We run a service that hires out interactive exhibits for trade fairs and to research partners, and we build our own equipment. We need a small companion robot for tables and firm, level floors in dry exhibition halls. It should draw people in, look at them, listen, talk and gesture. It carries nothing.

The illusion matters most. The robot has a head, a torso, two arms and hands, but no legs, and should seem to float. No foot, skirt or base station may show, and its lower end should glow. It must glide in any direction and turn on the spot. Visitors will nudge it and take it by the hand. Fingers may be posed by hand.

This is a premium product: finish and movement come before cost, but we will not pay for tooling that so few robots cannot repay. Our workshop does small-batch machining, sheet work, welding, printing, painting and electronic assembly. Regular suppliers cover moulding, casting, forging, gears, springs, plating and standard components.

| Item | Target or limit |
|---|---|
| Yearly volume | 40 |
| Size, arms hanging | at most 330 high, 260 wide, 125 mm deep |
| Mass | at most 1.0 kg |
| Supply, shared with our other devices | 3.7 V nominal, 5.2 W average |
| Running time | 2 h |
| Charging | USB-C, 5 V |
| Travel speed, any direction | at least 0.2 m/s |
| Nudge | recovers from a 5° lean, any direction |
| Head | turns ±40°, nods ±8° |
| Arm | upper arm rises 80° forward, elbow bends 80° |
| Animated face | picture at least 95 mm wide |
| Push on a hand | 5 N, no damage |

---

**What the floating figure has to withstand**

The figure is 300 mm high, 235 mm wide across the hanging hands and 110 mm deep. I budget 770 g at first. The parts add up to nearer 870 g, about 0.8 kg of it above whatever rolls on the floor, so I size the drive for the heavier figure. The centre of mass is then about 144 mm above the table.

Three cases govern:
- A 5° lean asks for 0.8 × 9.81 × tan 5° = 0.69 N at the floor.
- A raised arm of about 75 g, centred some 55 mm out, needs 0.04 N m at the shoulder.
- A 5 N push at the finger tips, 145 mm from the shoulder, gives 0.73 N m.

**Seeming to float**

1. **The robot balances on one ball.** Magnetic levitation needs a base station, and ties the robot to it. Three small wheels hidden on a 20 mm radius leave only 10 mm from the centre to the nearest tipping edge: atan(10/144) = 4°, short of the 5° asked. A wider base would show as a foot. A 50 mm translucent polyurethane ball shows only as a dome. A lamp board above shines down into it. The price is that the robot stands only while switched on.

2. **Three omni wheels drive the ball.** They sit 40° from its top, 120° apart. Each presses with 7.85 / (3 cos 40°) = 3.4 N. At a friction of 0.6 a wheel passes 2.0 N, which takes 0.022 N m at its 11 mm radius; the motor stalls at 0.024. Together they should pass at least 0.03 N m to the ball, where the 5° lean needs 0.69 N × 25 mm = 0.017. Catching that lean takes about 0.21 m/s on top of the 0.2 of travel, 0.41 in all; motors geared to 300 rpm would end at 0.38, so these are geared to 500. A wheel's rim runs at up to 0.91 of the ball's speed, here 324 rpm, where the motor still gives 0.024 × (1 − 324/500) = 0.008 N m. The lean asks at most 2/3 × 0.69 N / 0.91 × 11 mm = 0.0056 of one wheel. Skewing the wheels by 50° winds their motors round a central mast, inside the tapered torso. Run together, the wheels turn the robot on the spot; this is to be tested on the floors it will meet.

3. **The ball is caged.** Three lands stand 0.3 mm off its equator, so a knock cannot squeeze it out from under the wheels. The snap-on ring has a 49.4 mm opening and holds the ball when the robot is lifted. Motor pilots are reamed true to the lands.

**A face that looks at people**

4. **A 5 inch display sets the head.** Its picture is 108 × 65 mm and its module 121 × 76 mm. Smoked polycarbonate covers display and camera. Two microphones sit in the sides of the head, and a 0.5 W speaker in the back of the torso. Whether the robot hears and is heard in a noisy hall must be tried out; if not, it needs a stronger speaker or other microphones.

5. **The neck is driven from beside its axis.** A servo on the axis would block the cable path. A 1:1 pair of 34-tooth gears leaves a clear way up the neck, 9.4 mm at its narrowest, for the 2.6 mm harness. The post runs in one 20 × 27 × 4 bearing. Turning should need about 0.03 N m; I allow the servo 0.06 continuously.

6. **The nod has its own bearings.** Two plain bushes carry the head, so the servo spline only turns it. A 260 g head centred 45 mm above the axis and about 10 mm in front of it needs up to 0.045 N m at 10°; I allow 0.05 with acceleration, again against 0.06.

**Arms that visitors will pull**

7. **The shoulder swings through a slip clutch.** A servo straight on the arm would take every tug in its gears, and leave no way for the elbow leads. Instead a 28-tooth pair turns a hollow 8 mm stainless shaft. A 40 N wave spring squeezes its gear on two faces: 2 × 40 N × 5.3 mm × 0.24 = 0.1 N m. That is above the arm's 0.04 and below what the servo can give. A dog on the shaft's side of the clutch ends the swing, so a forced arm cannot wind up its wires.

8. **The elbow motor lies along the forearm.** The micro servo measures 29.7 mm from back to spline, too much for a forearm 23.6 mm across. A 12 × 10 mm gear motor fits, and drives through mitre gears in the hinge barrel. The load is about 0.015 N m; the motor gives 0.035 continuously on a low cell. A second clutch slips at 0.1 N m.

9. **Spread, wrist and fingers are posed by hand.** Friction holds them, which saves motors in a hand that carries nothing.

**Forty sets of white shells**

10. **Shells and frames are printed in PA12 powder.** Moulding needs a tool for every shape, and 40 sets a year repay none. Head and torso shells are 1.5 mm thick; paint is masked at the joints. Two internal frames clamp the shoulders and carry the panels.

11. **Metal goes where parts run or shine.** Neck, sockets, upper arms and cuffs are turned aluminium. Shoulder shafts are stainless steel, knuckles brass, and the spur gears hobbed acetal.

**Power and cables**

12. **One 18650 cell supplies everything.** It holds 3.7 V × 3.5 Ah = 13 Wh, and 13 / 5.2 = 2.5 h. With every motor stalled I estimate 8.2 A, within its 10 A. The elbow leads pass through shoulder shaft and upper arm, with a loose turn for the bend. The power board lies behind the chest, which goes on after the last plug. The charging socket sits in the back, where a robot laid flat on a table leaves a plug only some 9 mm. So each robot comes with a padded rest: foam on a board, which holds it level under the torso, below the speaker, and under the head, on either side of the vents. The head's back lies 60 mm behind the robot's axis and the socket's face 35 mm; with 25 mm of foam under the head, plug and cable have 25 + 60 − 35 = 50 mm. Button and vents stay free.

**Making**

- Printed PA12: shells, frames, drive carrier, yoke, hubs, palms and finger segments.
- Turned, some also milled: neck, shoulder, elbow and wrist metal, rollers and knuckles.
- Laser cut: clutch washers and finger blades; foam gasket, cell pad and charging rest are also cut from sheet.
- Formed and routed: face glass. Printed clear resin: chest light guide.
- Bought: four servos, five gear motors, ball, bearings, bushes, mitre gears, cell, display, camera, microphones, speaker, button, charging socket, springs and screws.

**Assembly and service**

1. Fit pad, three servos, shoulders and neck to the rear frame.
2. Build the ball drive and screw it underneath; add the lamp and balance boards.
3. Close the front frame with its power board, slide in the cell and fit the flanks.
4. Build hands and arms, thread the leads and attach the arms.
5. Build the head on its yoke.
6. Fit the back, plug the last leads into the power board, then fit the chest.
7. Insert the ball and snap on the ring.

The ring comes off by a fingernail notch, to clean the ball. Changing the cell means removing ring, chest, back, left arm and left flank; I accept that for a slim torso.

**Check against the brief**

| Target | Verdict |
|---|---|
| 40 a year | Met: no injection moulds needed |
| Size | Met: 300 × 235 × 110 mm, where 330 × 260 × 125 mm are allowed |
| Mass | Met on estimate: 770 g budget, about 870 g by parts, under the limit of 1.0 kg; to be weighed |
| Supply | 3.7 V met; 5.2 W average to be tested |
| 2 h running | 2.5 h by cell rating; to be tested |
| USB-C charging | Not met yet: the robot has to lie on its back in the padded rest, which is still to be drawn |
| 0.2 m/s | 0.47 m/s in the slowest direction at 375 rpm, above the 0.41 m/s that catching a 5° lean at full speed takes; to be tested |
| 5° lean | Fore and aft to be tested. Missed sideways with arms hanging: the finger tips touch the table at about 5°. A taller torso must lift the arms clear of the table, and of the rim named below, at any spread: 330 − 300 = 30 mm is free, but the centre of mass rises |
| Head ±40°, ±8° | Met: ±45°, ±10° |
| Arm 80°, elbow 80° | Met singly: 90° each. Missed together: the controller limits the sum to keep the hand off the head. Is singly enough for the buyer? |
| 95 mm picture | Met: 108 mm |
| 5 N on a hand | To be tested with the body held. Standing free, the robot may fall: the drive is only sure to pass 0.03 N m / 25 mm = 1.2 N to the floor. A low rim must stop the ball as far inside the table's edge as the figure is tall, so that it falls on the table. How high the rim must be to stop a driven ball has to be worked out with the torso, and such falls must be tested for damage |
| Cost | Not costed |

Weak spots remain. The shoulder bearings stand only 5.1 mm apart between centres, so 0.73 N m sideways puts 143 N on each, and a hard blow can dent them. Before release this load must be compared with their static rating; if it is too high, they must stand further apart. The neck servos have no clutch, so a nudge on the head goes into their gears. This stays open: if the gears fail under such nudges, the neck needs slip clutches too. Arms set under 25° of spread can touch the table even upright. Switched off, the robot must be laid on its back. The balance control is still to be tuned on a built robot.

Open points, not yet in the model that follows:
- Release waits for torso and table rim, for the load check of the shoulder bearings and for nudge tests of the neck gears.
- The charging rest is still to be drawn, to fit the taller torso.
- It also waits for the buyer's answer on the arms.

design.py (build123d, millimetres) builds the pieces and their assembly, and ends with product, the parts list, where each made piece names the folder of its shop programs. Its other words: bodies: what moves as one, the first standing still; joins: how the copies of a body hold; joints: a tree, each at 0 in the pose drawn; couples: gears, screws, belts and cables; rolls: how it runs on the floor; cables: drawn only; order: each copy with the way it comes from, and how far; show: about six seconds of the product at work; along: threaded on before the wire is fixed; yearly: how many are made in a year; spec: the ratings, loads, sizes and flows of such a product; drives: what moves each axis; tools: tool points with their payload; balances: it walks, flies, swims or balances. Part 1 of 4:

FILE: design.py
"""Companion robot. Its glowing dome is a ball that it balances and glides on. Left and right are the robot's own; it faces -y."""

import math
from functools import cache

from build123d import *


# ---- Everywhere
WALL = 1.5  # of the sintered shells
SEAM = 0.3  # between two shells
BOND = 0.1  # glue line, and the play of a ledge under a shell
BOSS_D, PILOT_D, CLEAR_D, HEAD_ROOM_D = 4.6, 1.6, 2.3, 4.6  # for 2 mm screws
M2_CLEAR_D = 2.2  # drilled
WAVE_D, WAVE_T, WAVE_GAP = 7, 0.5, 0.8  # DIN 137 wave washer for M3, and the gap in which it pushes with about 130 N
WAVE_SEAT_D = 8.2  # also takes the standard's form B, which is 8 across
CLAMP_GAP = 0.3  # two sintered halves each stand so far off their middle, so that their screws draw them onto the metal between them
RING_PRESS = 0.01  # of a ball bearing in its seat
HARNESS_D, POWER_WIRE_D, WIRE_D, THIN_D, RIBBON_D = 2.6, 1.3, 0.9, 0.8, 0.3
SIDES = (1, -1)  # left, right

# ---- Head
HEAD_Z, HEAD_HALF, HEAD_UP, HEAD_DOWN = 231.5, 99, 68.5, 60.5
HEAD_FRONT, HEAD_BACK = 50, 60
POWER_UP, POWER_DOWN = 2.7, 2.9  # how full the head's outline is; 2 is an ellipse
POWER_FRONT, POWER_BACK = 3.0, 2.5  # the same from the side and from above
FACE_Z, FACE_HALF, FACE_UP, FACE_DOWN = 228.5, 84.7, 50.2, 43.3  # outer edge of the trim
FACE_POWER_UP, FACE_POWER_DOWN = 3.7, 3.3
TRIM_W, TRIM_SUNK, TRIM_LEDGE, TRIM_DEEP = 2.1, 0.2, 2.2, 3.4
GLASS_SHEET, GLASS_T, GLASS_SUNK = 1.5, 1.25, 0.5  # the sheet, and what forming leaves of it at the rim
BAR_H = 1.1  # the trim's two bars between upper and lower frame
EAR_REACH, EAR_HALF = 24, 35  # lobes of the rear shell that come forward at the sides
NECK_SLOT = (35, 41)  # room for the neck as the head tilts
CARRIER_Y, CARRIER_T = -24, 1.6  # front of the carrier's plate
UPPER_SCREWS = [(s * x, z) for s in SIDES for x, z in ((50, 284), (90, 240))]
LOWER_SCREWS = [(s * x, z) for s in SIDES for x, z in ((50, 181.5), (90, 223))]
TRIM_SCREWS = [(s * 80, HEAD_Z) for s in SIDES]
REAR_SCREWS = [(s * 70, z) for s in SIDES for z in (208, 252)]
REAR_POST_Y, WELL_FLOOR = 34, 2
DISPLAY_W, DISPLAY_H, DISPLAY_T, DISPLAY_Z, DISPLAY_Y = 121, 76, 4, 228, -29.2  # 5 inch module and its back
DISPLAY_SCREWS = [(s * 63.5, DISPLAY_Z + t * 30) for s in SIDES for t in SIDES]
DISPLAY_TAB_T, GASKET_W, GASKET_T, GASKET_GAP = 1, 4, 1.5, 1.05
CAMERA_Z, CAMERA_Y, CAMERA_SIDE = 271.5, -33, 8.5
MIC_X, MIC_Y, MIC_D, MIC_H = 96.5, 10, 6, 2.7
PROCESSOR_W, PROCESSOR_H, PROCESSOR_Y, PROCESSOR_Z, BOARD_T = 56, 48, -14, 238, 1.6
PROCESSOR_HOLES = [(s * 22, t * 20) for s in SIDES for t in SIDES]

# ---- Micro servo, 13 g, and the spur gears
SERVO_L, SERVO_W, SERVO_UP, SERVO_DOWN, SERVO_AXIS = 22.8, 12.2, 6.8, 15.9, 6.1
SERVO_EARS, SERVO_EAR_T, SERVO_HOLES, SERVO_MID = 32.3, 2.5, (-19.2, 8.6), -5.3
SERVO_COLLAR_D, SERVO_COLLAR_TOP, SPLINE_D, SPLINE_TOP = 11.6, 10.8, 4.8, 13.8
SERVO_LEAD_Z, SERVO_SEAT_T = -11.9, 6
HORN_FOOT, HORN_TOP, HORN_T, HORN_HUB_D, HORN_REACH = 11.3, 15, 1.5, 7.2, 14
MODULE, GEAR_W, BACKLASH, PAN_TEETH, SWING_TEETH = 0.7, 4, 0.07, 34, 28
MESH_ROOM = 0.15  # between the pitch circles, so that the tips clear the roots as the sintered frame scatters
PINION_FOOT, SPLINE_TEETH, SPLINE_ROOT_D = 11.2, 21, 4.3  # above the servo's ears; the micro servos' 21T spline

# ---- Neck
COLLAR_D, COLLAR_TOP, COLLAR_SIDE_Z, COLLAR_SLANT = 45.2, 167.6, 166.5, 13
COLLAR_FOOT, DISH_R, DISH_SLOPE, RIM_ROUND, RIM_DROP = 158.7, 20.7, 18, 2.6, 1.3
SLEEVE_R, FLARE_Z, COVE_R, BELL_R, FLARE_TURN = 15.6, 167.2, 3, 4, 60  # the black neck runs out through a cove into a bell
BAND_D, BAND_FOOT, BAND_TOP = 33.6, 167.9, 170.7
SKIRT_D, NECK_BEARING_Z, COLLAR_SCREW_Z = 40, 154, 156.3
NECK_BEARING = (20, 27, 4)  # 6704: bore, outside, width
NECK_BORE, NECK_SHOULDER_D, NECK_TOP_D, NECK_TOP = 12, 22.4, 31, 174
PAN_GEAR_Z, PAN_SCREW_R, PAN_HUB_D = 146, 8, 22
YOKE_SCREWS = [(s * 5, t * 12) for s in SIDES for t in SIDES]
TILT_Z, YOKE_T, CHEEK_IN, CHEEK_OUT, TILT_PIN_D = 186, 2.5, 9, 13.5, 4
PAN_STOP_R, PAN_STOP_ARC, PAN_STOP_W, PAN_STOP_DEEP, PAN_PIN_D, PAN_PIN_SUNK = 14.2, 44, 4, 2, 2, 2.4  # stops the neck 3 degrees past its range
TILT_FLANGE_D, TILT_FLANGE_T, TILT_KEEP_R = 13, 1.2, 4.4
TILT_RANGE, TILT_STOP, TILT_STOP_D = 10, 11, 5.2  # a boss of the yoke runs in a slot of the carrier, and stops the head before its shell meets the neck
TRUNNION_D, TRUNNION_BORE, TRUNNION_END, TILT_LUG_T = 6, 4.3, 5.7, 3  # the head's bearing on the servo's side
PIN_BUSH, TRUNNION_BUSH = (TILT_PIN_D, 5.5, 4, 9.5, 0.75), (TRUNNION_D, 8, 4, 12, 1)  # bore, outside, length, flange and its thickness; bonded in line on a bar
TILT_SERVO_X = CHEEK_OUT - HORN_T + HORN_TOP
BRACKET_OUT, BRACKET_T = TILT_SERVO_X - SERVO_EAR_T, 5

# ---- Torso
TORSO_ROWS = [  # height, half width; depth to the front and to the back
    (24, 29.1, 29.9, 29.7), (33, 33.2, 32.4, 32.6), (42, 36.4, 34.5, 35), (52, 39.2, 36.4, 37.1), (62, 41.6, 37.9, 38.8),
    (72, 43.7, 39.2, 40.1), (82, 45.6, 40.4, 41.2), (92, 47.1, 41.3, 42.1), (102, 48.3, 42, 42.7), (112, 49.2, 42.3, 43),
    (122, 49.6, 42, 43.1), (131, 49.5, 41, 43), (139, 49, 39.1, 42.5), (146, 48.2, 36.3, 41.5), (151.5, 46.6, 32.8, 39.9),
    (155.5, 43.3, 29.2, 37.8), (159, 38.5, 25.1, 35), (162, 33, 20.6, 31.8), (164.7, 27, 15.8, 28.2), (167.2, 20.5, 10.8, 24.2),
]
TORSO_FOOT = 28.9
SEAM_ROWS = [  # height, x, and how much the rib widens to each side
    (27, 14.8, 2.9), (29.2, 17.1, 1.3), (31, 18.5, 0.6), (34, 20, 0.35), (40, 22, 0.3), (55, 25.1, 0.25), (73, 28.4, 0.15),
    (92, 31.6, 0.05), (111, 35.2, 0), (130, 40.1, 0), (141, 43.4, 0), (149, 44.9, 0),
]
SEAM_TIP, RIB_W, RIB_LEDGE = 153.6, 1.1, 2.6
LIGHT_Z, LIGHT_W, LIGHT_H = 128.5, 2, 6.6
PLATE_Y, PLATE_T = 12, 2  # inner faces of the two frames' plates
FLOOR_Z, FLOOR_T = 74.4, 2  # underside of the frames; the ball drive hangs under it
PLATE_EDGE = [(36, FLOOR_Z), (36, 102), (39.5, 104), (41, 120), (41, 146), (34, 146), (30, 154)]  # the leads pass round its lower part
FRAME_SCREWS = [(s * x, z) for s in SIDES for x, z in ((39.8, 106), (38.1, 148.7))]
FLANK_SCREWS = [(26, 100)]
CHEST_SCREWS = [(s * 17, 147) for s in SIDES]  # driven from outside through the back, so that the chest goes on after the last plug
BACK_SCREWS, BACK_POST_Y = [(s * 27, 120) for s in SIDES], 25
POWER_W, POWER_H, POWER_Y, POWER_Z = 64, 56, -17, 105  # power board and its back
POWER_HOLES = [(s * 22.5, t * 24.5) for s in SIDES for t in SIDES]
BALANCE_W, BALANCE_H, BALANCE_Y, BALANCE_Z = 46, 24, 16.5, 89  # balance board and its back
BALANCE_HOLES = [(s * 19.5, t * 8.5) for s in SIDES for t in SIDES]
CELL_D, CELL_H, CELL_X, CELL_Z, PAD_D, PAD_T, PAD_GAP = 18.6, 68, -31, 86, 10, 4.5, 3  # 18650 with its protection board; the foam at its foot clamps cells of 67 to 69
CATCH_W, CATCH_T, CATCH_BARB, CATCH_NOSE = 6, 1.2, 2, 4.6  # the arm that snaps over the cell's head; its square barb reaches past the rounded rim, and is lifted by hand
SPEAKER_D, SPEAKER_Y, SPEAKER_Z = 36, 33, 81
BUTTON_Y, BUTTON_Z, BUTTON_D, BUTTON_PANEL = 41, 110, 12, 2
INLET_X, INLET_Y, INLET_Z, INLET_D, INLET_L = 18.5, 34, 104, 11, 10  # USB-C socket for charging

# ---- Ring, dome and ball drive; a wheel's pieces lie along z, with the ball toward -y
DOME_R, RING_FOOT, RING_LIP_R, RING_FOOT_R, RING_TOP_R, TONGUE_R = 25, 19.5, 24.7, 25.2, 31.2, 28.2
WHEEL_AZIMUTH, WHEEL_ZENITH, WHEEL_SKEW = 85, 40, 50  # three omni wheels ride on the ball; they are skewed, so that their motors wind round the mast
WHEEL_R, ROLLER_R, ROLLER_L, ROLLER_ROW, ROLLER_COUNT, ROLLER_SUNK = 11, 2.6, 7.2, 2.3, 8, 0.1  # the robot's weight presses each into the ball with 3.4 N
ROLLER_PIN_L, ROLLER_BORE = 10, 1.2  # on ISO 8750 coiled pins of 1 mm
HUB_R, HUB_HALF, WHEEL_OFFSET, MOUNT_T, MOUNT_DEEP, MOUNT_HOLES = 10.5, 4.4, 7.8, 1.6, 2, [(s * 4.5, 0) for s in SIDES]  # the N20's face lies behind the wheel, with two M1.6
MOUNT_PILOT_D, MOUNT_CLEAR_D = 4.02, 1.8  # reamed for the N20's boss and drilled for its screws, true to the lands, so that the wheels centre the ball between these
HUB_FOOT, HUB_BORE, HUB_BORE_L, LEAD_IN = MOUNT_T + SEAM - WHEEL_OFFSET, 3.03, 6, 0.3  # reamed, so that the wheel runs true on the N20's shaft
CAP_IN, CAP_OUT, APRON_IN, APRON_OUT, APRON_FOOT = 26.3, 28.1, 25.9, 26.9, 23.6  # the drive carrier's cap over the ball
WINDOW_W, WINDOW_L = 14, 18.5  # in that cap, for each wheel
GUIDE_ARC, GUIDE_H, GUIDE_GAP = 80, 3, 0.3  # three lands round the ball's equator keep a knock from squeezing it out from under the wheels
MAST_D, MAST_BORE, MAST_SEAT, MAST_SCREW_R = 23, 20.4, 71, 6.5
HOOK_W, HOOK_L, HOOK_Z, BARB, BARB_SLOPE = 8, 12, 25.3, 0.45, 30  # the carrier's three snap arms for the ring
PRY_W, PRY_H = 8, 1.2  # notch for a fingernail at the back of the ring
LAMP_D, LAMP_T, LAMP_Z, LAMP_SOCKET_R, LAMP_TURN = 20, 1, 58, 6.3, 20

# ---- Shoulder; its pieces lie along z, measured inward from the ball's centre
SHOULDER_X, SHOULDER_Z, BALL_R, SPREAD = 55, 138.5, 12, 28
SOCKET_R, SOCKET_RIM, SEAT_R = 11, 6.6, 12.15
SADDLE_D, SADDLE_FROM, SADDLE_TO = 15, 14.6, 19.2
ARM_BEARING, ARM_FLANGE_D, ARM_FLANGE_T = (8, 12, 3.5), 13.6, 0.8  # MF128
OUTER_BEARING_AT, INNER_BEARING_END, SWING_GEAR_AT = 13.4, 22, 23.3
BEARING_FLOAT = 0.1  # under the inner bearing's flange, so that the clutch's spring never loads the balls
SHAFT_HEAD_D, SHAFT_END, SHAFT_BORE, SHAFT_THREAD_AT, SHAFT_FLATS, FLATS_AT = 9, 35.3, 5.5, 31, 7, 27.8  # the bore passes a three-way JST SH plug of 4 x 2.8
SHAFT_PITCH, NUT_FLATS, NUT_H = 0.75, 11, 2
TONGUE_ROOT, TONGUE_FROM, TONGUE_TO, SHAFT_BORE_END = 12.2, 1, 3.6, 12
CLUTCH_D, CLUTCH_BORE, CLUTCH_T, SPACER_D, CLUTCH_SPRING_H = 13, 8.2, 2, 9.2, 2.4
GEAR_HUB_H = 0.8  # keeps the dog off the pinion
SWING_SLIP = 0.1  # N m, set by the nut against a torque gauge: over the arm's 0.04, under the 0.15 that the servo gives
SWING_MID, SWING_HALF, OVERRUN, DOG_REACH, DOG_W = 30, 60, 3, 10, 5  # the swing's range, and the dog that stops it
SLOT_ANGLE, SLOT_L, SLOT_FROM, SLOT_TO, SLOT_FLOOR, SLOT_R = 127.5, 17, -1.5, 4.1, 4.8, 2  # hidden by the socket
PIVOT_SEAT_Y, PIVOT_HOLE_D = 7.2, 3.2
CLUTCH_AT = SWING_GEAR_AT + GEAR_W + GEAR_HUB_H
SWING_SERVO_X = SHOULDER_X - SWING_GEAR_AT - GEAR_W - PINION_FOOT
SWING_SERVO_Z = SHOULDER_Z - MODULE * SWING_TEETH - MESH_ROOM

# ---- Upper arm and elbow; the elbow's pieces are measured from its centre
UPPER_ARM, ARM_D, BALL_COLLAR_END, ELBOW_BEND = 49, 12.4, 13.5, 20
ARM_BORE, SPIGOT_D, SPIGOT_L, WIRE_BORE = 10, 9.97, 6, 6
FORK_COLLAR_D, FORK_TOP, FORK_IN, FORK_ROOF, ROOF_TILT = 11.4, 9.2, 4.6, 7.2, 15  # the collar's lip comes down over the front of the barrel
CHEEK_R, CHEEK_ROUND, CHEEK_FACE, CHEEK_END = 7.3, 3, 8.8, 9.3
CHEEK_BEVEL, BEVEL_FROM, BEVEL_CUTTER_D = 0.7, 45, 6  # the cheek's inner bevel runs out beside the collar
PLUG_D, PLUG_FLOOR = 8.2, 5.8  # the hinge pin's head and its nut lie flush in the cheeks
BARREL_R, BARREL_HALF, BARREL_FOOT = 7, 4.3, -6.2
STOP_TOE, TOE_X = 3.9, -1.6  # a toe behind the barrel, beside the wires, meets the fork's roof at -3 degrees
LINK_NECK_D, LINK_CAP_D, LINK_CAP_TOP, LINK_CAP_FOOT = 6.8, 15.8, -9.3, -11.8
BARREL_BORE, JOURNAL_D, LUG_D, LUG_END, WIRE_NOTCH = 11, 5, 14.6, -17.5, 2.5
LUG_GROOVE_D, LUG_GROOVE = 13, (-13.3, -14.9)
MITRE_MODULE, MITRE_TEETH, MITRE_NOSE, MITRE_BACK = 0.4, 16, 2.2, 3.6
MOTOR_Z, MOTOR_W, MOTOR_H, GEARBOX_L, MOTOR_L, MOTOR_SHAFT_D, MOTOR_SHAFT_L, MOTOR_FLAT = -12.2, 12, 10, 9, 24, 3, 10, 1  # N20

# ---- Forearm and hand; the hand's pieces are measured from the cuff's face
FOREARM_ROWS = [(8.6, -11.9), (10.3, -19), (11.5, -28), (11.8, -36), (11.4, -43.5), (10.5, -50.2)]  # radius, height
FOREARM_WALL, FOREARM_SCREWS = 1.2, [(s * 8.1, -33) for s in SIDES]
FOREARM, CUFF_D, CUFF_H, WRIST_ROLL = 54.2, 20.4, 3.9, 11
CUFF_SPIGOT_D, CUFF_SPIGOT_TOP, CUFF_PEG_D, CUFF_PEG_Z, CUFF_WEB = 16, 8.3, 2.5, 5.9, 3.6
WRIST_SPRING_H = 0.75  # the wrist's screw is set to this, where the hand turns at 0.02 N m
STUD_D, STUD_SUNK, STUD_FOOT = 13, 1.5, -1.6
STUD_SPIGOT_D, STUD_END, STUD_FLAT = 6, -6.5, 2.4
STOP_R, STOP_W, STOP_FLOOR, STOP_ARC = 4.3, 1.5, 0.3, 87  # the slot that the wrist's stop pin runs in
PALM_ROWS = [  # height and x of the middle, thickness, slant; twist and half width
    (STUD_FOOT, 0.2, 9.6, 0, 0, 5.2), (-3.4, -0.1, 12.8, 0, 0, 7.2), (-6.5, -0.2, 14.5, 0, 0, 9.2), (-11, -0.1, 14.4, 3, 2, 11), (-16, 0, 12.9, 12, 4, 12),
    (-20.5, 0, 11, 24, 5, 12.6), (-24, -0.8, 9.4, 33, 2, 12.8), (-26.5, -2.2, 8.2, 35, -1, 12.5),
]
FINGER_PITCH = 8.2
KNUCKLES = [(-2.2, -FINGER_PITCH, -26.6), (-2, 0, -27), (-0.6, FINGER_PITCH, -24.5)]
SOCKET_MOUTH, PALM_RIM = 1.1, 1.5  # the palm ends so far above the knuckles' centres, in a rounded rim
KNUCKLE_BENDS, TIP_BENDS = (28, 32, 30), (25, 28, 22)
KNUCKLE_R, KNUCKLE_STEM_D, KNUCKLE_END = 2.9, 3, -5.5
FINGER_R, FINGER_L, TIP_L, FINGER_RANGE = 3.7, 12.2, 6.6, 70
SLIT_W, SLIT_FLOOR, BLADE_T, BLADE_W = 1.5, 1.9, 1.2, 3.3
FINGER_TANG, KNUCKLE_TANG, THUMB_TANG = (6.5, 0), (8.5, 15), (7, 50)  # length and lean of the blades' tangs
PIN_D, PIN_GRIP, PIN_END, PIN_HOLE_END = 1, 0.04, -1.8, -2  # ISO 8750 coiled pins, which spring open in their holes and brake the fingers
THUMB_ROOT, THUMB_IN, THUMB_FORWARD = (-4.6, -8, -9), 28, 18
THUMB_LINK_R, THUMB_L, THUMB_R, THUMB_TIP_L = 2.7, 4.8, 3.3, 12.4

FOOT = (Align.CENTER, Align.CENTER, Align.MIN)
HANG = (Align.CENTER, Align.CENTER, Align.MAX)
FAR = 400


# ======== Shapes that several pieces are drawn with
def section(profile):
    """Half section of a turned piece from (radius, z); a third number is the radius of an arc that ends there."""
    with BuildSketch(Plane.XZ) as half:
        with BuildLine():
            for a, b in zip(profile, profile[1:] + profile[:1]):
                RadiusArc(a[:2], b[:2], b[2]) if len(b) > 2 else Line(a[:2], b[:2])
        make_face()
    return half.sketch


def leg(hypotenuse, other):
    return math.sqrt(hypotenuse**2 - other**2)


def ring_of(radius, count=3, start=90):
    return [(radius * math.cos(a := math.radians(start + 360 * k / count)), radius * math.sin(a)) for k in range(count)]


def across(y):
    """The plane at that y, drawn in x and z; extrusions from it run toward the front."""
    return Plane.XZ.offset(-y)


def block(x, y, z, mode=Mode.ADD):
    """A box between two values on each axis."""
    with Locations((sum(x) / 2, sum(y) / 2, sum(z) / 2)):
        Box(*(abs(b - a) for a, b in (x, y, z)), mode=mode)


def rods(places, d, y0, y1, mode=Mode.ADD):
    """Posts or holes along y at (x, z)."""
    with Locations(*[(x, (y0 + y1) / 2, z) for x, z in places]):
        Cylinder(d / 2, abs(y1 - y0), rotation=(90, 0, 0), mode=mode)


def shafts(places, d, x0, x1, mode=Mode.ADD):
    """Posts or holes along x at (y, z)."""
    with Locations(*[((x0 + x1) / 2, y, z) for y, z in places]):
        Cylinder(d / 2, abs(x1 - x0), rotation=(0, 90, 0), mode=mode)


def pillars(places, d, z0, z1, mode=Mode.ADD):
    """Posts or holes along z at (x, y)."""
    with Locations(*[(x, y, (z0 + z1) / 2) for x, y in places]):
        Cylinder(d / 2, abs(z1 - z0), mode=mode)


def full(turn, power):
    """Where the ray at that angle meets a superellipse of half axes 1."""
    c, s = math.cos(turn), math.sin(turn)
    reach = (abs(c) ** power + abs(s) ** power) ** (-1 / power)
    return c * reach, s * reach


def oval(points):
    return Wire([Edge.make_spline([Vector(p) for p in points], periodic=True, parameters=list(range(len(points) + 1)))])


def turns(count):
    return [2 * math.pi * k / count for k in range(count)]


@cache
def head_body(inset=0.0):
    """The head's skin, or the surface that lies so far under it."""
    sections = []
    for step in range(-12, 13):
        along = full(math.radians(90 - step * 7.05), POWER_UP)[0]
        up, down, front, back = ((1 - abs(along) ** p) ** (1 / p) for p in (POWER_UP, POWER_DOWN, POWER_FRONT, POWER_BACK))
        points = []
        for turn in turns(28):
            u, v = full(turn + 1.25 * math.pi / 3.5, POWER_FRONT if math.cos(turn + 1.25 * math.pi / 3.5) < 0 else POWER_BACK)
            y = u * (front * (HEAD_FRONT - inset) if u < 0 else back * (HEAD_BACK - inset))
            z = v * (up * (HEAD_UP - inset) if v > 0 else down * (HEAD_DOWN - inset))
            points.append((along * (HEAD_HALF - inset), y, HEAD_Z + z))
        sections.append(oval(points))
    return Solid.make_loft(sections)


def face_outline(grow=0.0, y=0.0):
    """The trim's outer edge, or a line so far outside it."""
    points = []
    for turn in turns(48):
        u, v = full(turn, FACE_POWER_UP if turn < math.pi else FACE_POWER_DOWN)
        points.append((u * (FACE_HALF + grow), y, FACE_Z + v * ((FACE_UP if v > 0 else FACE_DOWN) + grow)))
    return Face(oval(points))


@cache
def face_window(grow=0.0):
    return Solid.extrude(face_outline(grow, -15), (0, -HEAD_FRONT, 0))


@cache
def rear_of_head(grow=0.0):
    """All that lies behind the seam between the frames and the rear shell."""
    with BuildPart() as rear:
        with BuildSketch(Plane.YZ):
            with Locations((0, HEAD_Z)):
                Ellipse(EAR_REACH + grow, EAR_HALF + grow)
            with Locations((-grow, HEAD_Z)):
                Rectangle(FAR / 4, FAR / 2, align=(Align.MIN, Align.CENTER))
        extrude(amount=FAR / 2, both=True)
    return rear.part


@cache
def torso_body(inset=0.0):
    """The torso's skin, or the surface that lies so far under it."""
    sections = []
    for k, (z, *sizes) in enumerate(TORSO_ROWS):
        below, above = TORSO_ROWS[max(k - 1, 0)], TORSO_ROWS[min(k + 1, len(TORSO_ROWS) - 1)]
        slopes = [(b - a) / (above[0] - below[0]) for a, b in zip(below[1:], above[1:])]
        rise = inset * slopes[0] / math.hypot(1, slopes[0])
        half, front, back = (size + slope * rise - inset * math.hypot(1, slope) for size, slope in zip(sizes, slopes))
        sections.append(oval([(-half * math.sin(t), math.cos(t) * (back if math.cos(t) > 0 else front), z + rise) for t in turns(20)]))
    return Solid.make_loft(sections)


def torso_at(z):
    """Half width, front and back of the torso at that height."""
    a, b = next((a, b) for a, b in zip(TORSO_ROWS, TORSO_ROWS[1:]) if b[0] >= z)
    return [u + (v - u) * (z - a[0]) / (b[0] - a[0]) for u, v in zip(a[1:], b[1:])]


@cache
def flank_zone(grow=0.0):
    """The fan that the left flank lies in: its sides run from the torso's axis through the seams."""
    outlines = []
    for x in (10, 60):
        edge = []
        for z, seam_x, flare in SEAM_ROWS:
            half, front, _ = torso_at(z)
            slope = front * leg(1, seam_x / half) / seam_x
            edge.append((x * slope + (grow + math.copysign(flare, grow)) * math.hypot(1, slope), z + grow * (z > 145) / 2))
        points = [Vector(x, -y, z) for y, z in edge] + [Vector(x, 0, SEAM_TIP + grow)] + [Vector(x, y, z) for y, z in reversed(edge)]
        heights = [row[0] for row in SEAM_ROWS] + [SEAM_TIP + 5]
        steps = heights + [2 * heights[-1] - z for z in reversed(heights[:-1])]
        outlines.append(Wire([Edge.make_spline(points, parameters=steps), Edge.make_line(points[-1], points[0])]))
    return Solid.make_loft(outlines, ruled=True)


def both_flanks(grow):
    return [flank_zone(grow), flank_zone(grow).mirror(Plane.YZ)]


def tooth_flank(module, teeth, backlash):
    """Radius and half angle of an involute tooth of 20 degrees, from root to tip."""
    pitch, pressure = module * teeth / 2, math.radians(20)
    base, root, tip = pitch * math.cos(pressure), pitch - 1.25 * module, pitch + module
    involute = lambda a: math.tan(a) - a
    half = (math.pi * module / 2 - backlash) / (2 * pitch) + involute(pressure)
    return [(r, half - involute(math.acos(min(base / r, 1)))) for r in (root, pitch, tip)]


def spur_teeth(teeth):
    flank = tooth_flank(MODULE, teeth, BACKLASH)
    at = lambda r, a: (r * math.cos(a), r * math.sin(a))
    with BuildSketch() as wheel:
        with BuildLine():
            for middle in turns(teeth):
                rising, falling = [at(r, middle - a) for r, a in flank], [at(r, middle + a) for r, a in reversed(flank)]
                ThreePointArc(*rising)
                Line(rising[-1], falling[0])
                ThreePointArc(*falling)
                Line(falling[-1], at(flank[0][0], middle + 2 * math.pi / teeth - flank[0][1]))
        make_face()
    return wheel.sketch


SPLINE_OUTLINE = [ring_of(d / 2, 2 * SPLINE_TEETH, 0)[k] for k, d in enumerate((SPLINE_D, SPLINE_ROOT_D) * SPLINE_TEETH)]


def spline_section(z):
    with BuildSketch(Plane.XY.offset(z)) as teeth:
        Polygon(*SPLINE_OUTLINE, align=None)
    return teeth.sketch


def mirrored(part):
    with BuildPart() as other:
        add(mirror(part, Plane.YZ, mode=Mode.PRIVATE))
    return other.part


# ======== Head
@cache
def head_shell():
    with BuildPart() as shell:
        add(head_body())
        add(head_body(WALL), mode=Mode.SUBTRACT)
    return shell.part


def neck_opening():
    with BuildSketch(Plane.XY.offset(BAND_FOOT)) as opening:
        SlotOverall(NECK_SLOT[1], NECK_SLOT[0], rotation=90)
    return opening.sketch


def head_frame(way, screws):
    """The frame round the face, above the side seam (way 1) or below it (-1)."""
    with BuildPart() as bosses:
        rods(screws, BOSS_D + 1, CARRIER_Y, -HEAD_FRONT)
        for x, z in screws:  # a web ties each boss to the wall
            out = Vector(x, 0, (z - HEAD_Z) * 2).normalized()
            with Locations(Plane((x, CARRIER_Y - 4, z), x_dir=out, z_dir=(0, 1, 0))):
                Box(12, 1.6, 5, align=(Align.MIN, Align.CENTER, Align.CENTER))
        add(head_body(WALL / 2), mode=Mode.INTERSECT)
    with BuildPart() as frame:
        add(head_shell())
        add(rear_of_head(SEAM), mode=Mode.SUBTRACT)
        block((-FAR, FAR), (-FAR, FAR), (HEAD_Z + way * (BAR_H / 2 + BOND), HEAD_Z - way * FAR), Mode.SUBTRACT)
        add(face_window(BOND), mode=Mode.SUBTRACT)
        extrude(neck_opening(), amount=10, mode=Mode.SUBTRACT)
        add(bosses.part)
        rods(screws, PILOT_D, CARRIER_Y, CARRIER_Y - 5, Mode.SUBTRACT)
    return frame.part


def make_upper_head_frame():
    return head_frame(1, UPPER_SCREWS)


def make_lower_head_frame():
    return head_frame(-1, LOWER_SCREWS)


def make_head_rear_shell():
    with BuildPart() as rebate:
        block((-FAR, FAR), (-10, 0.4), (0, FAR))
        add(head_body(WALL + BOND), mode=Mode.SUBTRACT)
    with BuildPart() as inside:
        block((-FAR, FAR), (-2.5, 2.5), (0, FAR))  # the lip that the frames slide over
        add(head_body(WALL + 1.1), mode=Mode.SUBTRACT)
        add(rebate.part, mode=Mode.SUBTRACT)
        block((-FAR, FAR), (-10, 10), (HEAD_Z - EAR_HALF - 2, HEAD_Z + EAR_HALF + 2), Mode.SUBTRACT)
        rods(REAR_SCREWS, HEAD_ROOM_D + 2.4, REAR_POST_Y, HEAD_BACK)
        for s in SIDES:
            shafts([(MIC_Y, HEAD_Z)], MIC_D + 2.6, s * (MIC_X - MIC_H), s * HEAD_HALF)
        add(head_body(WALL / 2), mode=Mode.INTERSECT)
    with BuildPart() as shell:
        add(head_shell())
        add(rear_of_head(-SEAM), mode=Mode.INTERSECT)
        add(inside.part)
        extrude(neck_opening(), amount=10, mode=Mode.SUBTRACT)
        rods(REAR_SCREWS, HEAD_ROOM_D, REAR_POST_Y + WELL_FLOOR, HEAD_BACK, Mode.SUBTRACT)
        rods(REAR_SCREWS, CLEAR_D, REAR_POST_Y, HEAD_BACK, Mode.SUBTRACT)
        for s in SIDES:  # microphone pockets and their sound holes
            shafts([(MIC_Y, HEAD_Z)], MIC_D + 2 * BOND, s * (MIC_X - 5), s * MIC_X, Mode.SUBTRACT)
            shafts([(MIC_Y, HEAD_Z)], 1.5, s * (MIC_X - 1), s * (HEAD_HALF + 1), Mode.SUBTRACT)
        with BuildSketch(across(HEAD_BACK + 1)):  # vents behind the processor
            with Locations((0, PROCESSOR_Z - 14)):
                with GridLocations(1, 4.5, 1, 5):
                    SlotOverall(44, 1.8)
        extrude(amount=10, mode=Mode.SUBTRACT)
    return shell.part


def make_face_trim():
    with BuildPart() as under_frames:
        add(face_window(TRIM_LEDGE + 1))
        add(face_window(), mode=Mode.SUBTRACT)
        block((-FAR, FAR), (-FAR, FAR), (HEAD_Z - BAR_H / 2, HEAD_Z + BAR_H / 2), Mode.SUBTRACT)
        add(head_body(WALL + BOND), mode=Mode.SUBTRACT)
    with BuildPart() as under_glass:
        add(face_window(-TRIM_W))
        add(head_body(GLASS_SUNK + GLASS_SHEET), mode=Mode.SUBTRACT)
    with BuildPart() as bosses:
        rods(TRIM_SCREWS, BOSS_D, CARRIER_Y, -HEAD_FRONT)
        add(head_body(TRIM_DEEP - 0.6), mode=Mode.INTERSECT)
    with BuildPart() as trim:
        add(face_window(TRIM_LEDGE))
        block((-HEAD_HALF, HEAD_HALF), (-HEAD_FRONT, -EAR_REACH - SEAM), (HEAD_Z - BAR_H / 2, HEAD_Z + BAR_H / 2))
        add(face_window(-TRIM_W - TRIM_LEDGE), mode=Mode.SUBTRACT)
        add(head_body(TRIM_SUNK), mode=Mode.INTERSECT)
        add(head_body(TRIM_DEEP), mode=Mode.SUBTRACT)
        add([under_frames.part, under_glass.part], mode=Mode.SUBTRACT)
        add(bosses.part)
        rods(TRIM_SCREWS, PILOT_D, CARRIER_Y, CARRIER_Y - 6, Mode.SUBTRACT)
    return trim.part


def make_face_glass():
    with BuildPart() as glass:
        add(face_window(-TRIM_W - 2 * BOND))
        add(head_body(GLASS_SUNK), mode=Mode.INTERSECT)
        add(head_body(GLASS_SUNK + GLASS_T), mode=Mode.SUBTRACT)
    return glass.part


def make_display_carrier():
    """The head's chassis: tray for the display, brackets for the tilt joint, posts for the rear shell."""
    back, tray_y = CARRIER_Y + CARRIER_T, DISPLAY_Y + GASKET_GAP
    window = (DISPLAY_W - 2 * GASKET_W - 2, DISPLAY_H - 2 * GASKET_W - 2)
    board_holes = [(x, PROCESSOR_Z + z) for x, z in PROCESSOR_HOLES]
    with BuildPart() as carrier:
        extrude(face_outline(4, CARRIER_Y), amount=CARRIER_T, dir=(0, 1, 0))
        with BuildSketch(across(back)):  # a tab for each screw of the frames
            for x, z in UPPER_SCREWS + LOWER_SCREWS:
                SlotCenterPoint((x * 0.94, FACE_Z + (z - FACE_Z) * 0.94), (x, z), BOSS_D + 0.6)
        extrude(amount=CARRIER_T)
        with BuildSketch(across(CARRIER_Y)):
            with Locations((0, DISPLAY_Z)):
                RectangleRounded(DISPLAY_W, DISPLAY_H, 2)
        extrude(amount=CARRIER_Y - tray_y)
        with BuildSketch(across(back)):
            with Locations((0, DISPLAY_Z)):
                RectangleRounded(DISPLAY_W - 3, DISPLAY_H - 3, 2)
        extrude(amount=back - tray_y - CARRIER_T, mode=Mode.SUBTRACT)
        with BuildSketch(across(back)):
            with Locations((0, DISPLAY_Z)):
                RectangleRounded(*window, 2)
        extrude(amount=20, mode=Mode.SUBTRACT)
        rods(DISPLAY_SCREWS, BOSS_D + 2, DISPLAY_Y, CARRIER_Y)
        block((-CAMERA_SIDE / 2 - 1.3, CAMERA_SIDE / 2 + 1.3), (CAMERA_Y - 2, CARRIER_Y), (CAMERA_Z - CAMERA_SIDE / 2 - 1, CAMERA_Z + CAMERA_SIDE / 2 + 1.3))
        block((-CAMERA_SIDE / 2 - BOND, CAMERA_SIDE / 2 + BOND), (CAMERA_Y - 3, CAMERA_Y), (CAMERA_Z - CAMERA_SIDE / 2 - BOND, CAMERA_Z + CAMERA_SIDE / 2 + BOND), Mode.SUBTRACT)
        block((-3.2, 3.2), (CAMERA_Y - 1, back), (CAMERA_Z - 1.2, CAMERA_Z + 1.2), Mode.SUBTRACT)  # the camera's flat cable
        for s in SIDES:
            x = s * (BRACKET_OUT - BRACKET_T / 2)
            with BuildSketch(Plane.YZ.offset(x)):  # rib from the tilt bracket up behind the display
                Polygon((CARRIER_Y, TILT_Z + 7), (2, TILT_Z + 7), (PROCESSOR_Y - 3, TILT_Z + 26), (PROCESSOR_Y - 3, 264), (CARRIER_Y, 274), align=None)
            extrude(amount=1, both=True)
            block((s * BRACKET_OUT, s * (BRACKET_OUT - BRACKET_T)), (CARRIER_Y, 12 if s > 0 else 6), (TILT_Z - (8.5 if s > 0 else 6), TILT_Z + 8.5))
        shafts([(0, TILT_Z)], 10, -BRACKET_OUT, -CHEEK_OUT - PIN_BUSH[4] - SEAM)
        shafts([(0, TILT_Z)], TILT_PIN_D + BOND, -BRACKET_OUT, 0, Mode.SUBTRACT)
        with BuildSketch(Plane((TRUNNION_END, 0, TILT_Z), x_dir=(0, 1, 0), z_dir=(1, 0, 0))):  # lug for the trunnion and the stop
            Polygon((CARRIER_Y, -4), (0, -4), (6, 0), (8, 10), (8, HORN_REACH + 5.5), (-8, HORN_REACH + 5.5), (CARRIER_Y, 5), align=None)
            Circle(6)
            Circle(TRUNNION_BUSH[1] / 2 + BOND, mode=Mode.SUBTRACT)
            swing = TILT_STOP - math.degrees(SEAM / HORN_REACH)
            SlotArc(Edge.make_circle(HORN_REACH, start_angle=90 - swing, end_angle=90 + swing), TILT_STOP_D + 2 * SEAM, mode=Mode.SUBTRACT)
        extrude(amount=TILT_LUG_T)
        shafts([(-TILT_KEEP_R, TILT_Z)], PILOT_D, -BRACKET_OUT, 0, Mode.SUBTRACT)
        block((CHEEK_OUT, BRACKET_OUT + 1), (SERVO_MID - SERVO_L / 2 - 0.25, SERVO_MID + SERVO_L / 2 + 0.25), (TILT_Z - SERVO_W / 2 - 0.25, TILT_Z + SERVO_W / 2 + 0.25), Mode.SUBTRACT)
        shafts([(y, TILT_Z) for y in SERVO_HOLES], PILOT_D, CHEEK_OUT, BRACKET_OUT, Mode.SUBTRACT)
        rods(board_holes, BOSS_D, CARRIER_Y, PROCESSOR_Y)
        rods(REAR_SCREWS, BOSS_D + 0.6, back, REAR_POST_Y)
        for x, z in REAR_SCREWS:
            with BuildSketch(Plane.YZ.offset(x)):
                Polygon((back, z - 8), (back + 30, z - 1), (back + 30, z + 1), (back, z + 8), align=None)
            extrude(amount=0.6, both=True)
        rods(REAR_SCREWS, PILOT_D, REAR_POST_Y - 7, REAR_POST_Y, Mode.SUBTRACT)
        rods(board_holes, PILOT_D, PROCESSOR_Y - 6, PROCESSOR_Y, Mode.SUBTRACT)
        rods(DISPLAY_SCREWS, PILOT_D, DISPLAY_Y, back, Mode.SUBTRACT)
        rods(UPPER_SCREWS + LOWER_SCREWS + TRIM_SCREWS, CLEAR_D, CARRIER_Y, back, Mode.SUBTRACT)
    return carrier.part


GASKET_OUTSIDE, GASKET_INSIDE = ((DISPLAY_W - 1 - 2 * w, DISPLAY_H - 1 - 2 * w, 2) for w in (0, GASKET_W))


def make_display_gasket():
    with BuildPart() as gasket:
        with BuildSketch():
            RectangleRounded(*GASKET_OUTSIDE)
            RectangleRounded(*GASKET_INSIDE, mode=Mode.SUBTRACT)
        extrude(amount=GASKET_T)
    return gasket.part


def circuit_board(width, height, holes):
    with BuildPart() as board:
        with BuildSketch():
            RectangleRounded(width, height, 2)
            with Locations(*holes):
                Circle(1.1, mode=Mode.SUBTRACT)
        extrude(amount=BOARD_T)
    return board.part


def make_processor_board():
    return circuit_board(PROCESSOR_W, PROCESSOR_H, PROCESSOR_HOLES)


# ======== Neck
FLARE_OUT, FLARE_DOWN = 1 - math.cos(math.radians(FLARE_TURN)), math.sin(math.radians(FLARE_TURN))


def bell(grow=0.0):
    """The neck's flare from its foot up, or a line so far outside it."""
    foot, cove = SLEEVE_R + (COVE_R + BELL_R) * FLARE_OUT + grow, COVE_R - grow
    return [
        (foot, COLLAR_FOOT), (foot, FLARE_Z - (COVE_R + BELL_R) * FLARE_DOWN), (SLEEVE_R + grow + cove * FLARE_OUT, FLARE_Z - cove * FLARE_DOWN, -BELL_R - grow),
        (SLEEVE_R + grow, FLARE_Z, cove), (SLEEVE_R + grow, COLLAR_TOP),
    ]


SLEEVE_OUTSIDE = [(SKIRT_D / 2 - 0.4, NECK_BEARING_Z), (SKIRT_D / 2, NECK_BEARING_Z + 0.4), (SKIRT_D / 2, COLLAR_FOOT), *bell()]
NECK_SEAT_R = (NECK_BEARING[1] - RING_PRESS) / 2
SLEEVE_INSIDE = [  # seat of the 6704 bearing
    (NECK_SEAT_R + 0.3, NECK_BEARING_Z), (NECK_SEAT_R, NECK_BEARING_Z + 0.3),
    (NECK_SEAT_R, NECK_BEARING_Z + NECK_BEARING[2]), (12.7, NECK_BEARING_Z + NECK_BEARING[2]), (12.7, COLLAR_TOP),
]
COLLAR_THREAD_L, GEAR_GAP_HALF = 4.4, 14


def make_neck_sleeve():
    with BuildPart() as sleeve:
        revolve(section(SLEEVE_OUTSIDE + SLEEVE_INSIDE[::-1]), Axis.Z)
        with BuildSketch(Plane.XY.offset(COLLAR_TOP)):  # for the neck's stop pin
            SlotArc(Edge.make_circle(PAN_STOP_R, start_angle=90 - PAN_STOP_ARC, end_angle=90 + PAN_STOP_ARC), PAN_STOP_W)
        extrude(amount=PAN_STOP_DEEP, dir=(0, 0, -1), mode=Mode.SUBTRACT)
        for s in SIDES:  # M2
            shafts([(0, COLLAR_SCREW_Z)], 2, s * (SKIRT_D / 2 - COLLAR_THREAD_L), s * SKIRT_D / 2, Mode.SUBTRACT)
    return sleeve.part


def make_collar():
    """The dish that the neck flares into; its rim is rounded, and dips to the front."""
    outer, inner = COLLAR_D / 2, SLEEVE_R - 2
    sunk = (DISH_R - inner) * math.tan(math.radians(DISH_SLOPE))
    with BuildPart() as neckline:
        revolve(section([(inner, -20), (outer + 1, -20), (outer + 1, -RIM_DROP), (DISH_R, 0, -RIM_ROUND), (inner, -sunk)]), Axis.Z)
    with BuildPart() as key:  # it lies in a gap of the frame's cup
        add(washer(COLLAR_D - 0.8, SKIRT_D + 2 * BOND, 2).moved(Pos(0, 0, COLLAR_FOOT - 2)))
        block((0.2 - GEAR_GAP_HALF, GEAR_GAP_HALF - 0.2), (0, FAR), (0, FAR), Mode.INTERSECT)
    with BuildPart() as collar:
        revolve(section([(inner, COLLAR_FOOT), (outer, COLLAR_FOOT), (outer, COLLAR_TOP - RIM_DROP / 3), (DISH_R, COLLAR_TOP, -RIM_ROUND), (inner, COLLAR_TOP - sunk)]), Axis.Z)
        add(neckline.part.moved(Location((0, 0, COLLAR_SIDE_Z), (COLLAR_SLANT, 0, 0))), mode=Mode.INTERSECT)
        revolve(section([(0, COLLAR_FOOT), *bell(BOND), (0, COLLAR_TOP)]), Axis.Z, mode=Mode.SUBTRACT)
        add(key.part)
    return collar.part


NECK_FOOT = PAN_GEAR_Z + GEAR_W + 0.2
NECK_OUTSIDE = [
    (NECK_BEARING[0] / 2 - 0.4, NECK_FOOT), (NECK_BEARING[0] / 2, NECK_FOOT + 0.4), (NECK_BEARING[0] / 2, NECK_BEARING_Z + NECK_BEARING[2]),
    (NECK_SHOULDER_D / 2, NECK_BEARING_Z + NECK_BEARING[2]), (NECK_SHOULDER_D / 2, BAND_FOOT),
    (BAND_D / 2 - 0.3, BAND_FOOT), (BAND_D / 2, BAND_FOOT + 0.3), (BAND_D / 2, BAND_TOP - 0.3), (BAND_D / 2 - 0.3, BAND_TOP),
    (NECK_TOP_D / 2, BAND_TOP), (NECK_TOP_D / 2, NECK_TOP - 0.3), (NECK_TOP_D / 2 - 0.3, NECK_TOP),
]
NECK_THREAD_L = 6.5


def make_neck_post():
    with BuildPart() as post:
        revolve(section(NECK_OUTSIDE + [(NECK_BORE / 2, NECK_TOP), (NECK_BORE / 2, NECK_FOOT)]), Axis.Z)
        pillars(ring_of(PAN_SCREW_R), 2, NECK_FOOT, NECK_FOOT + NECK_THREAD_L, Mode.SUBTRACT)  # M2
        pillars(YOKE_SCREWS, 2, BAND_FOOT, NECK_TOP, Mode.SUBTRACT)  # M2
        pillars([(0, PAN_STOP_R)], PAN_PIN_D, BAND_FOOT, BAND_FOOT + PAN_PIN_SUNK, Mode.SUBTRACT)
    return post.part


TILT_PIN_R, TILT_PIN_L = TILT_PIN_D / 2 - 0.025, BRACKET_OUT - CHEEK_IN
TILT_PIN_OUTSIDE = [(TILT_PIN_R - 0.4, TILT_PIN_L), (TILT_PIN_R, TILT_PIN_L - 0.4), (TILT_PIN_R, 0), (TILT_FLANGE_D / 2, 0), (TILT_FLANGE_D / 2, -TILT_FLANGE_T)]


def make_tilt_pin():
    """Screwed to the carrier by its flange; with it out, a driver reaches the horn's screw."""
    with BuildPart() as pin:
        revolve(section(TILT_PIN_OUTSIDE + [(0, -TILT_FLANGE_T), (0, TILT_PIN_L)]), Axis.Z)
        pillars([(TILT_KEEP_R, 0)], M2_CLEAR_D, -TILT_FLANGE_T, 0, Mode.SUBTRACT)
    return pin.part

TRUNNION_R, TRUNNION_L = TRUNNION_D / 2 - 0.025, CHEEK_OUT - HORN_T - TRUNNION_END
TRUNNION_OUTSIDE = [(TRUNNION_R - 0.3, 0), (TRUNNION_R, 0.3), (TRUNNION_R, TRUNNION_L)]


def make_tilt_trunnion():
    """Bonded in the yoke. It carries the head beside the servo, whose spline only turns it; the horn's screw goes through it."""
    with BuildPart() as trunnion:
        revolve(section(TRUNNION_OUTSIDE + [(TRUNNION_BORE / 2, TRUNNION_L), (TRUNNION_BORE / 2, 0)]), Axis.Z)
    return trunnion.part


def horn_outline(plane, grow=0.0):
    with BuildSketch(plane) as arm:
        Circle(HORN_HUB_D / 2 + grow)
        with Locations((0, HORN_REACH / 2)):
            SlotCenterToCenter(HORN_REACH, 4.4 + 2 * grow, rotation=90)
    return arm.sketch


def make_yoke():
    """Sits on the neck post; the left cheek takes the tilt servo's horn and the trunnion, the right one the pivot pin's bush."""
    with BuildPart() as yoke:
        pillars([(0, 0)], NECK_TOP_D, NECK_TOP, NECK_TOP + YOKE_T)
        pillars([(0, 0)], NECK_BORE - 0.2, NECK_TOP - 2, NECK_TOP)
        chamfer(yoke.edges().sort_by(Axis.Z)[0], 0.3)
        for s, top in ((1, TILT_Z + HORN_REACH), (-1, TILT_Z)):
            with BuildSketch(Plane.YZ.offset(s * CHEEK_IN)):
                Polygon((-7, NECK_TOP + 1), (7, NECK_TOP + 1), (5, top), (-5, top), align=None)
                with Locations((0, top)):
                    Circle(5)
            extrude(amount=s * (CHEEK_OUT - CHEEK_IN))
        shafts([(0, TILT_Z + HORN_REACH)], TILT_STOP_D, TRUNNION_END, CHEEK_IN)
        pillars([(0, 0)], NECK_BORE - 2.6, NECK_TOP - 2, NECK_TOP + YOKE_T, Mode.SUBTRACT)
        pillars(YOKE_SCREWS, CLEAR_D, NECK_TOP, NECK_TOP + YOKE_T, Mode.SUBTRACT)
        extrude(horn_outline(Plane((CHEEK_OUT, 0, TILT_Z), x_dir=(0, 1, 0), z_dir=(1, 0, 0)), BOND), amount=-HORN_T, mode=Mode.SUBTRACT)
        shafts([(0, TILT_Z)], TRUNNION_D + BOND, 0, CHEEK_OUT, Mode.SUBTRACT)
        shafts([(0, TILT_Z + HORN_REACH)], PILOT_D, 0, CHEEK_OUT, Mode.SUBTRACT)
        shafts([(0, TILT_Z)], PIN_BUSH[1] + 2 * BOND, -CHEEK_OUT, 0, Mode.SUBTRACT)
    return yoke.part


PAN_HUB_TOP, PAN_HUB_BORE, PAN_GEAR_BORE = NECK_BEARING_Z - PAN_GEAR_Z, NECK_BEARING[0] + 0.05, NECK_BORE - 1


def make_pan_gear():
    """Its hub clamps the neck bearing's inner ring."""
    with BuildPart() as gear:
        extrude(spur_teeth(PAN_TEETH), amount=GEAR_W)
        pillars([(0, 0)], PAN_HUB_D, GEAR_W, PAN_HUB_TOP)
        pillars([(0, 0)], PAN_HUB_BORE, GEAR_W, PAN_HUB_TOP, Mode.SUBTRACT)
        pillars([(0, 0)], PAN_GEAR_BORE, 0, GEAR_W, Mode.SUBTRACT)
        pillars(ring_of(PAN_SCREW_R), M2_CLEAR_D, 0, GEAR_W, Mode.SUBTRACT)
    return gear.part


def servo_pinion(teeth):
    with BuildPart() as pinion:
        extrude(spur_teeth(teeth), amount=GEAR_W)
        extrude(spline_section(0), amount=SPLINE_TOP - PINION_FOOT, mode=Mode.SUBTRACT)
        pillars([(0, 0)], M2_CLEAR_D, 0, GEAR_W, Mode.SUBTRACT)
    return pinion.part


def make_pan_pinion():
    return servo_pinion(PAN_TEETH)


# ======== Torso
@cache
def torso_shell():
    with BuildPart() as shell:
        add(torso_body())
        add(torso_body(WALL), mode=Mode.SUBTRACT)
        block((-FAR, FAR), (-FAR, FAR), (0, TORSO_FOOT), Mode.SUBTRACT)
        pillars([(0, 0)], COLLAR_D + SEAM, SHOULDER_Z, FAR, Mode.SUBTRACT)
    return shell.part


def ring_tongue(turn):
    """What the ring catches at the foot of a panel."""
    with BuildPart() as tongue:
        revolve(section([(TONGUE_R - 1.1, TORSO_FOOT - 2.2), (TONGUE_R, TORSO_FOOT - 2.2), (TONGUE_R, TORSO_FOOT + 0.2), (RING_TOP_R - 0.7, TORSO_FOOT + 0.2), (RING_TOP_R - 0.5, TORSO_FOOT + 1.6), (TONGUE_R - 1.1, TORSO_FOOT + 1.6)]), Axis.Z)
        block((0, FAR), (-10, 10), (0, FAR), Mode.INTERSECT)
    return tongue.part.rotate(Axis.Z, turn)


def middle_panel(way):
    """What the chest (way -1) and the back (1) share: the shell between the seams, and its tongue."""
    with BuildPart() as panel:
        add(torso_shell())
        block((-FAR, FAR), (way * SEAM / 2, -way * FAR), (0, FAR), Mode.SUBTRACT)
        add(both_flanks(RIB_W / 2 + BOND), mode=Mode.SUBTRACT)
        add(ring_tongue(90 * way))
    return panel.part


def light_outline(y, grow=0.0):
    with BuildSketch(across(y)) as slot:
        with Locations((0, LIGHT_Z)):
            SlotOverall(LIGHT_H + 2 * grow, LIGHT_W + 2 * grow, rotation=90)
    return slot.sketch


LIGHT_SEAT_Y = -36


def make_chest_panel():
    with BuildPart() as inside:
        rods(CHEST_SCREWS, BOSS_D + 0.6, PLATE_Y, -50)
        extrude(light_outline(LIGHT_SEAT_Y, 1.3), amount=10)
        add(torso_body(WALL / 2), mode=Mode.INTERSECT)
    with BuildPart() as chest:
        add(middle_panel(-1))
        add(inside.part)
        rods(CHEST_SCREWS, PILOT_D, PLATE_Y, PLATE_Y - 7, Mode.SUBTRACT)
        extrude(light_outline(LIGHT_SEAT_Y, BOND), amount=10, mode=Mode.SUBTRACT)
    return chest.part


def make_light_guide():
    with BuildPart() as guide:
        extrude(light_outline(POWER_Y - BOARD_T - 2.5), amount=30)
        add(torso_body(BOND), mode=Mode.INTERSECT)
        extrude(light_outline(LIGHT_SEAT_Y, 1), amount=-1.2)
    return guide.part


def make_back_panel():
    speaker, button, inlet = [(0, SPEAKER_Z)], [(0, BUTTON_Z)], [(INLET_X, INLET_Z)]
    wells = ((BACK_SCREWS, BACK_POST_Y), (CHEST_SCREWS, PLATE_Y + PLATE_T))
    with BuildPart() as inside:
        for places, foot in wells:
            rods(places, HEAD_ROOM_D + 2.4, foot, 50)
        rods(inlet, INLET_D + 7, INLET_Y - BUTTON_PANEL, 50)
        rods(speaker, SPEAKER_D + 2.6, SPEAKER_Y - 2, 50)
        rods(speaker, SPEAKER_D - 3, SPEAKER_Y - 2, 50, Mode.SUBTRACT)
        rods(button, BUTTON_D + 7, BUTTON_Y - BUTTON_PANEL, 50)
        add(torso_body(WALL / 2), mode=Mode.INTERSECT)
    with BuildPart() as back:
        add(middle_panel(1))
        add(inside.part)
        for places, foot in wells:
            rods(places, HEAD_ROOM_D, foot + WELL_FLOOR, 50, Mode.SUBTRACT)
            rods(places, CLEAR_D, foot, 50, Mode.SUBTRACT)
        rods(inlet, INLET_D + 4, INLET_Y, 50, Mode.SUBTRACT)
        rods(inlet, INLET_D + 0.2, INLET_Y - BUTTON_PANEL, 50, Mode.SUBTRACT)
        rods(speaker, SPEAKER_D + 2 * BOND, SPEAKER_Y - 2, SPEAKER_Y, Mode.SUBTRACT)
        rods(button, BUTTON_D + 4, BUTTON_Y, 50, Mode.SUBTRACT)
        rods(button, BUTTON_D + 0.2, BUTTON_Y - BUTTON_PANEL, 50, Mode.SUBTRACT)
        with BuildSketch(across(50)):  # sound slots
            for row in range(-3, 4):
                with Locations((0, SPEAKER_Z + 4 * row)):
                    SlotOverall(2 * leg(14.5, 4 * row), 2)
        extrude(amount=50 - SPEAKER_Y, mode=Mode.SUBTRACT)
    return back.part


@cache
def make_left_flank():
    with BuildPart() as lugs:
        for x, z in FLANK_SCREWS:
            block((x - BOSS_D / 2, 60), (PLATE_Y - 7, PLATE_Y), (z - BOSS_D / 2, z + BOSS_D / 2))
        add(torso_body(WALL / 2), mode=Mode.INTERSECT)
    with BuildPart() as flank:
        add(torso_shell())
        add(flank_zone(-RIB_W / 2 - BOND), mode=Mode.INTERSECT)
        shafts([(0, SHOULDER_Z)], 2 * SOCKET_R + SEAM, 30, 60, Mode.SUBTRACT)
        add([lugs.part, ring_tongue(0)])
        rods(FLANK_SCREWS, PILOT_D, PLATE_Y - 7, PLATE_Y, Mode.SUBTRACT)
    return flank.part


def make_right_flank():
    return mirrored(make_left_flank())


@cache
def seam_rib():
    """The left grey rib that shows between the panels, with the ledge that their edges lie on."""
    with BuildPart() as ledge:
        add(flank_zone(RIB_LEDGE))
        add(flank_zone(-RIB_LEDGE + 0.6), mode=Mode.SUBTRACT)
        block((0, FAR), (-FAR, FAR), (TORSO_FOOT + 3, SHOULDER_Z - 6), Mode.INTERSECT)
        add(torso_body(WALL + BOND), mode=Mode.INTERSECT)
        add(torso_body(WALL + 1.3), mode=Mode.SUBTRACT)
    with BuildPart() as rib:
        add(flank_zone(RIB_W / 2))
        add(flank_zone(-RIB_W / 2), mode=Mode.SUBTRACT)
        block((0, FAR), (-FAR, FAR), (TORSO_FOOT, FAR), Mode.INTERSECT)
        add(torso_body(TRIM_SUNK), mode=Mode.INTERSECT)
        add(torso_body(WALL + 2.2), mode=Mode.SUBTRACT)
        add(ledge.part)
    return rib.part


SADDLE_X = (SHOULDER_X - SADDLE_TO + 0.2, SHOULDER_X - SADDLE_FROM - 0.2)
FRAME_SCREW_Y = -7  # seat of the screws' heads, and front of the lugs that draw the saddles shut


def frame_half(way):
    """What the front (way -1) and the rear frame (1) share: plate, seam ribs, posts and half a saddle for each socket."""
    inner, outer = way * PLATE_Y, way * (PLATE_Y + PLATE_T)
    near, lean = CLUTCH_D / 2 + 0.7, math.radians(SWING_HALF + OVERRUN)
    flank = lambda y: DOG_W / 2 / math.sin(lean) - y / math.tan(lean)
    with BuildPart() as struts:
        for x, z in ((28, FLOOR_Z + 0.8), (35, 112), (38.5, 143)):
            block((x - 2.5, x + 3.5), (inner, way * 50), (z - 0.8, z + 0.8))
        add(torso_body(WALL + 0.7), mode=Mode.INTERSECT)
    with BuildPart() as side:
        add(seam_rib())
        block((0, FAR), (way * SEAM / 2, way * FAR), (0, FAR), Mode.INTERSECT)
        add(struts.part)
    with BuildPart() as frame:
        with BuildSketch(across(inner)):
            Polygon(*PLATE_EDGE, *[(-x, z) for x, z in reversed(PLATE_EDGE)], align=None)
        extrude(amount=-way * PLATE_T)
        for s in SIDES:
            saddle = (s * SADDLE_X[0], s * SADDLE_X[1])
            block(saddle, (way * CLAMP_GAP, inner), (SHOULDER_Z - 12.5, SHOULDER_Z + 7.5))
            block(saddle, (way * CLAMP_GAP, 8 if way > 0 else FRAME_SCREW_Y), (SHOULDER_Z, FRAME_SCREWS[-1][1] + 2.3))
            with BuildSketch(Plane.YZ.offset(s * (SHOULDER_X - CLUTCH_AT + 0.3))):  # the clutch washer's dog stops here
                Polygon(*[(way * y, SHOULDER_Z + z) for y, z in ((near, flank(near)), (PLATE_Y, flank(PLATE_Y)), (PLATE_Y, 4), (near, 3))[::way]], align=None)
            extrude(amount=4.5, dir=(-s, 0, 0))
        rods([(x, z) for x, z in FRAME_SCREWS if z < SHOULDER_Z], BOSS_D + 2.4, 0, outer)
        shafts([(0, SHOULDER_Z)], SADDLE_D, -60, 60, Mode.SUBTRACT)
        add([side.part, side.part.mirror(Plane.YZ)])
    return frame.part


def make_front_frame():
    """Closes the saddles, and carries the power board."""
    inner, outer = -PLATE_Y, -PLATE_Y - PLATE_T
    board_holes = [(x, POWER_Z + z) for x, z in POWER_HOLES]
    with BuildPart() as frame:
        add(frame_half(-1))
        block((-24, 24), (outer, inner), (SHOULDER_Z + 5, FAR), Mode.SUBTRACT)  # the chest's posts pass here
        block((-15.8, 15.8), (outer, inner), (100, FAR), Mode.SUBTRACT)  # way for the cables
        rods(board_holes, BOSS_D, POWER_Y, outer)
        rods(board_holes, PILOT_D, POWER_Y, inner, Mode.SUBTRACT)
        rods(FRAME_SCREWS, HEAD_ROOM_D, FRAME_SCREW_Y, outer - 4, Mode.SUBTRACT)
        rods(FRAME_SCREWS, CLEAR_D, 0, outer, Mode.SUBTRACT)
    return frame.part


PAN_SERVO_Y, PAN_SERVO_Z, CUP_D = MODULE * PAN_TEETH + MESH_ROOM, PAN_GEAR_Z - PINION_FOOT, SKIRT_D + 4.4
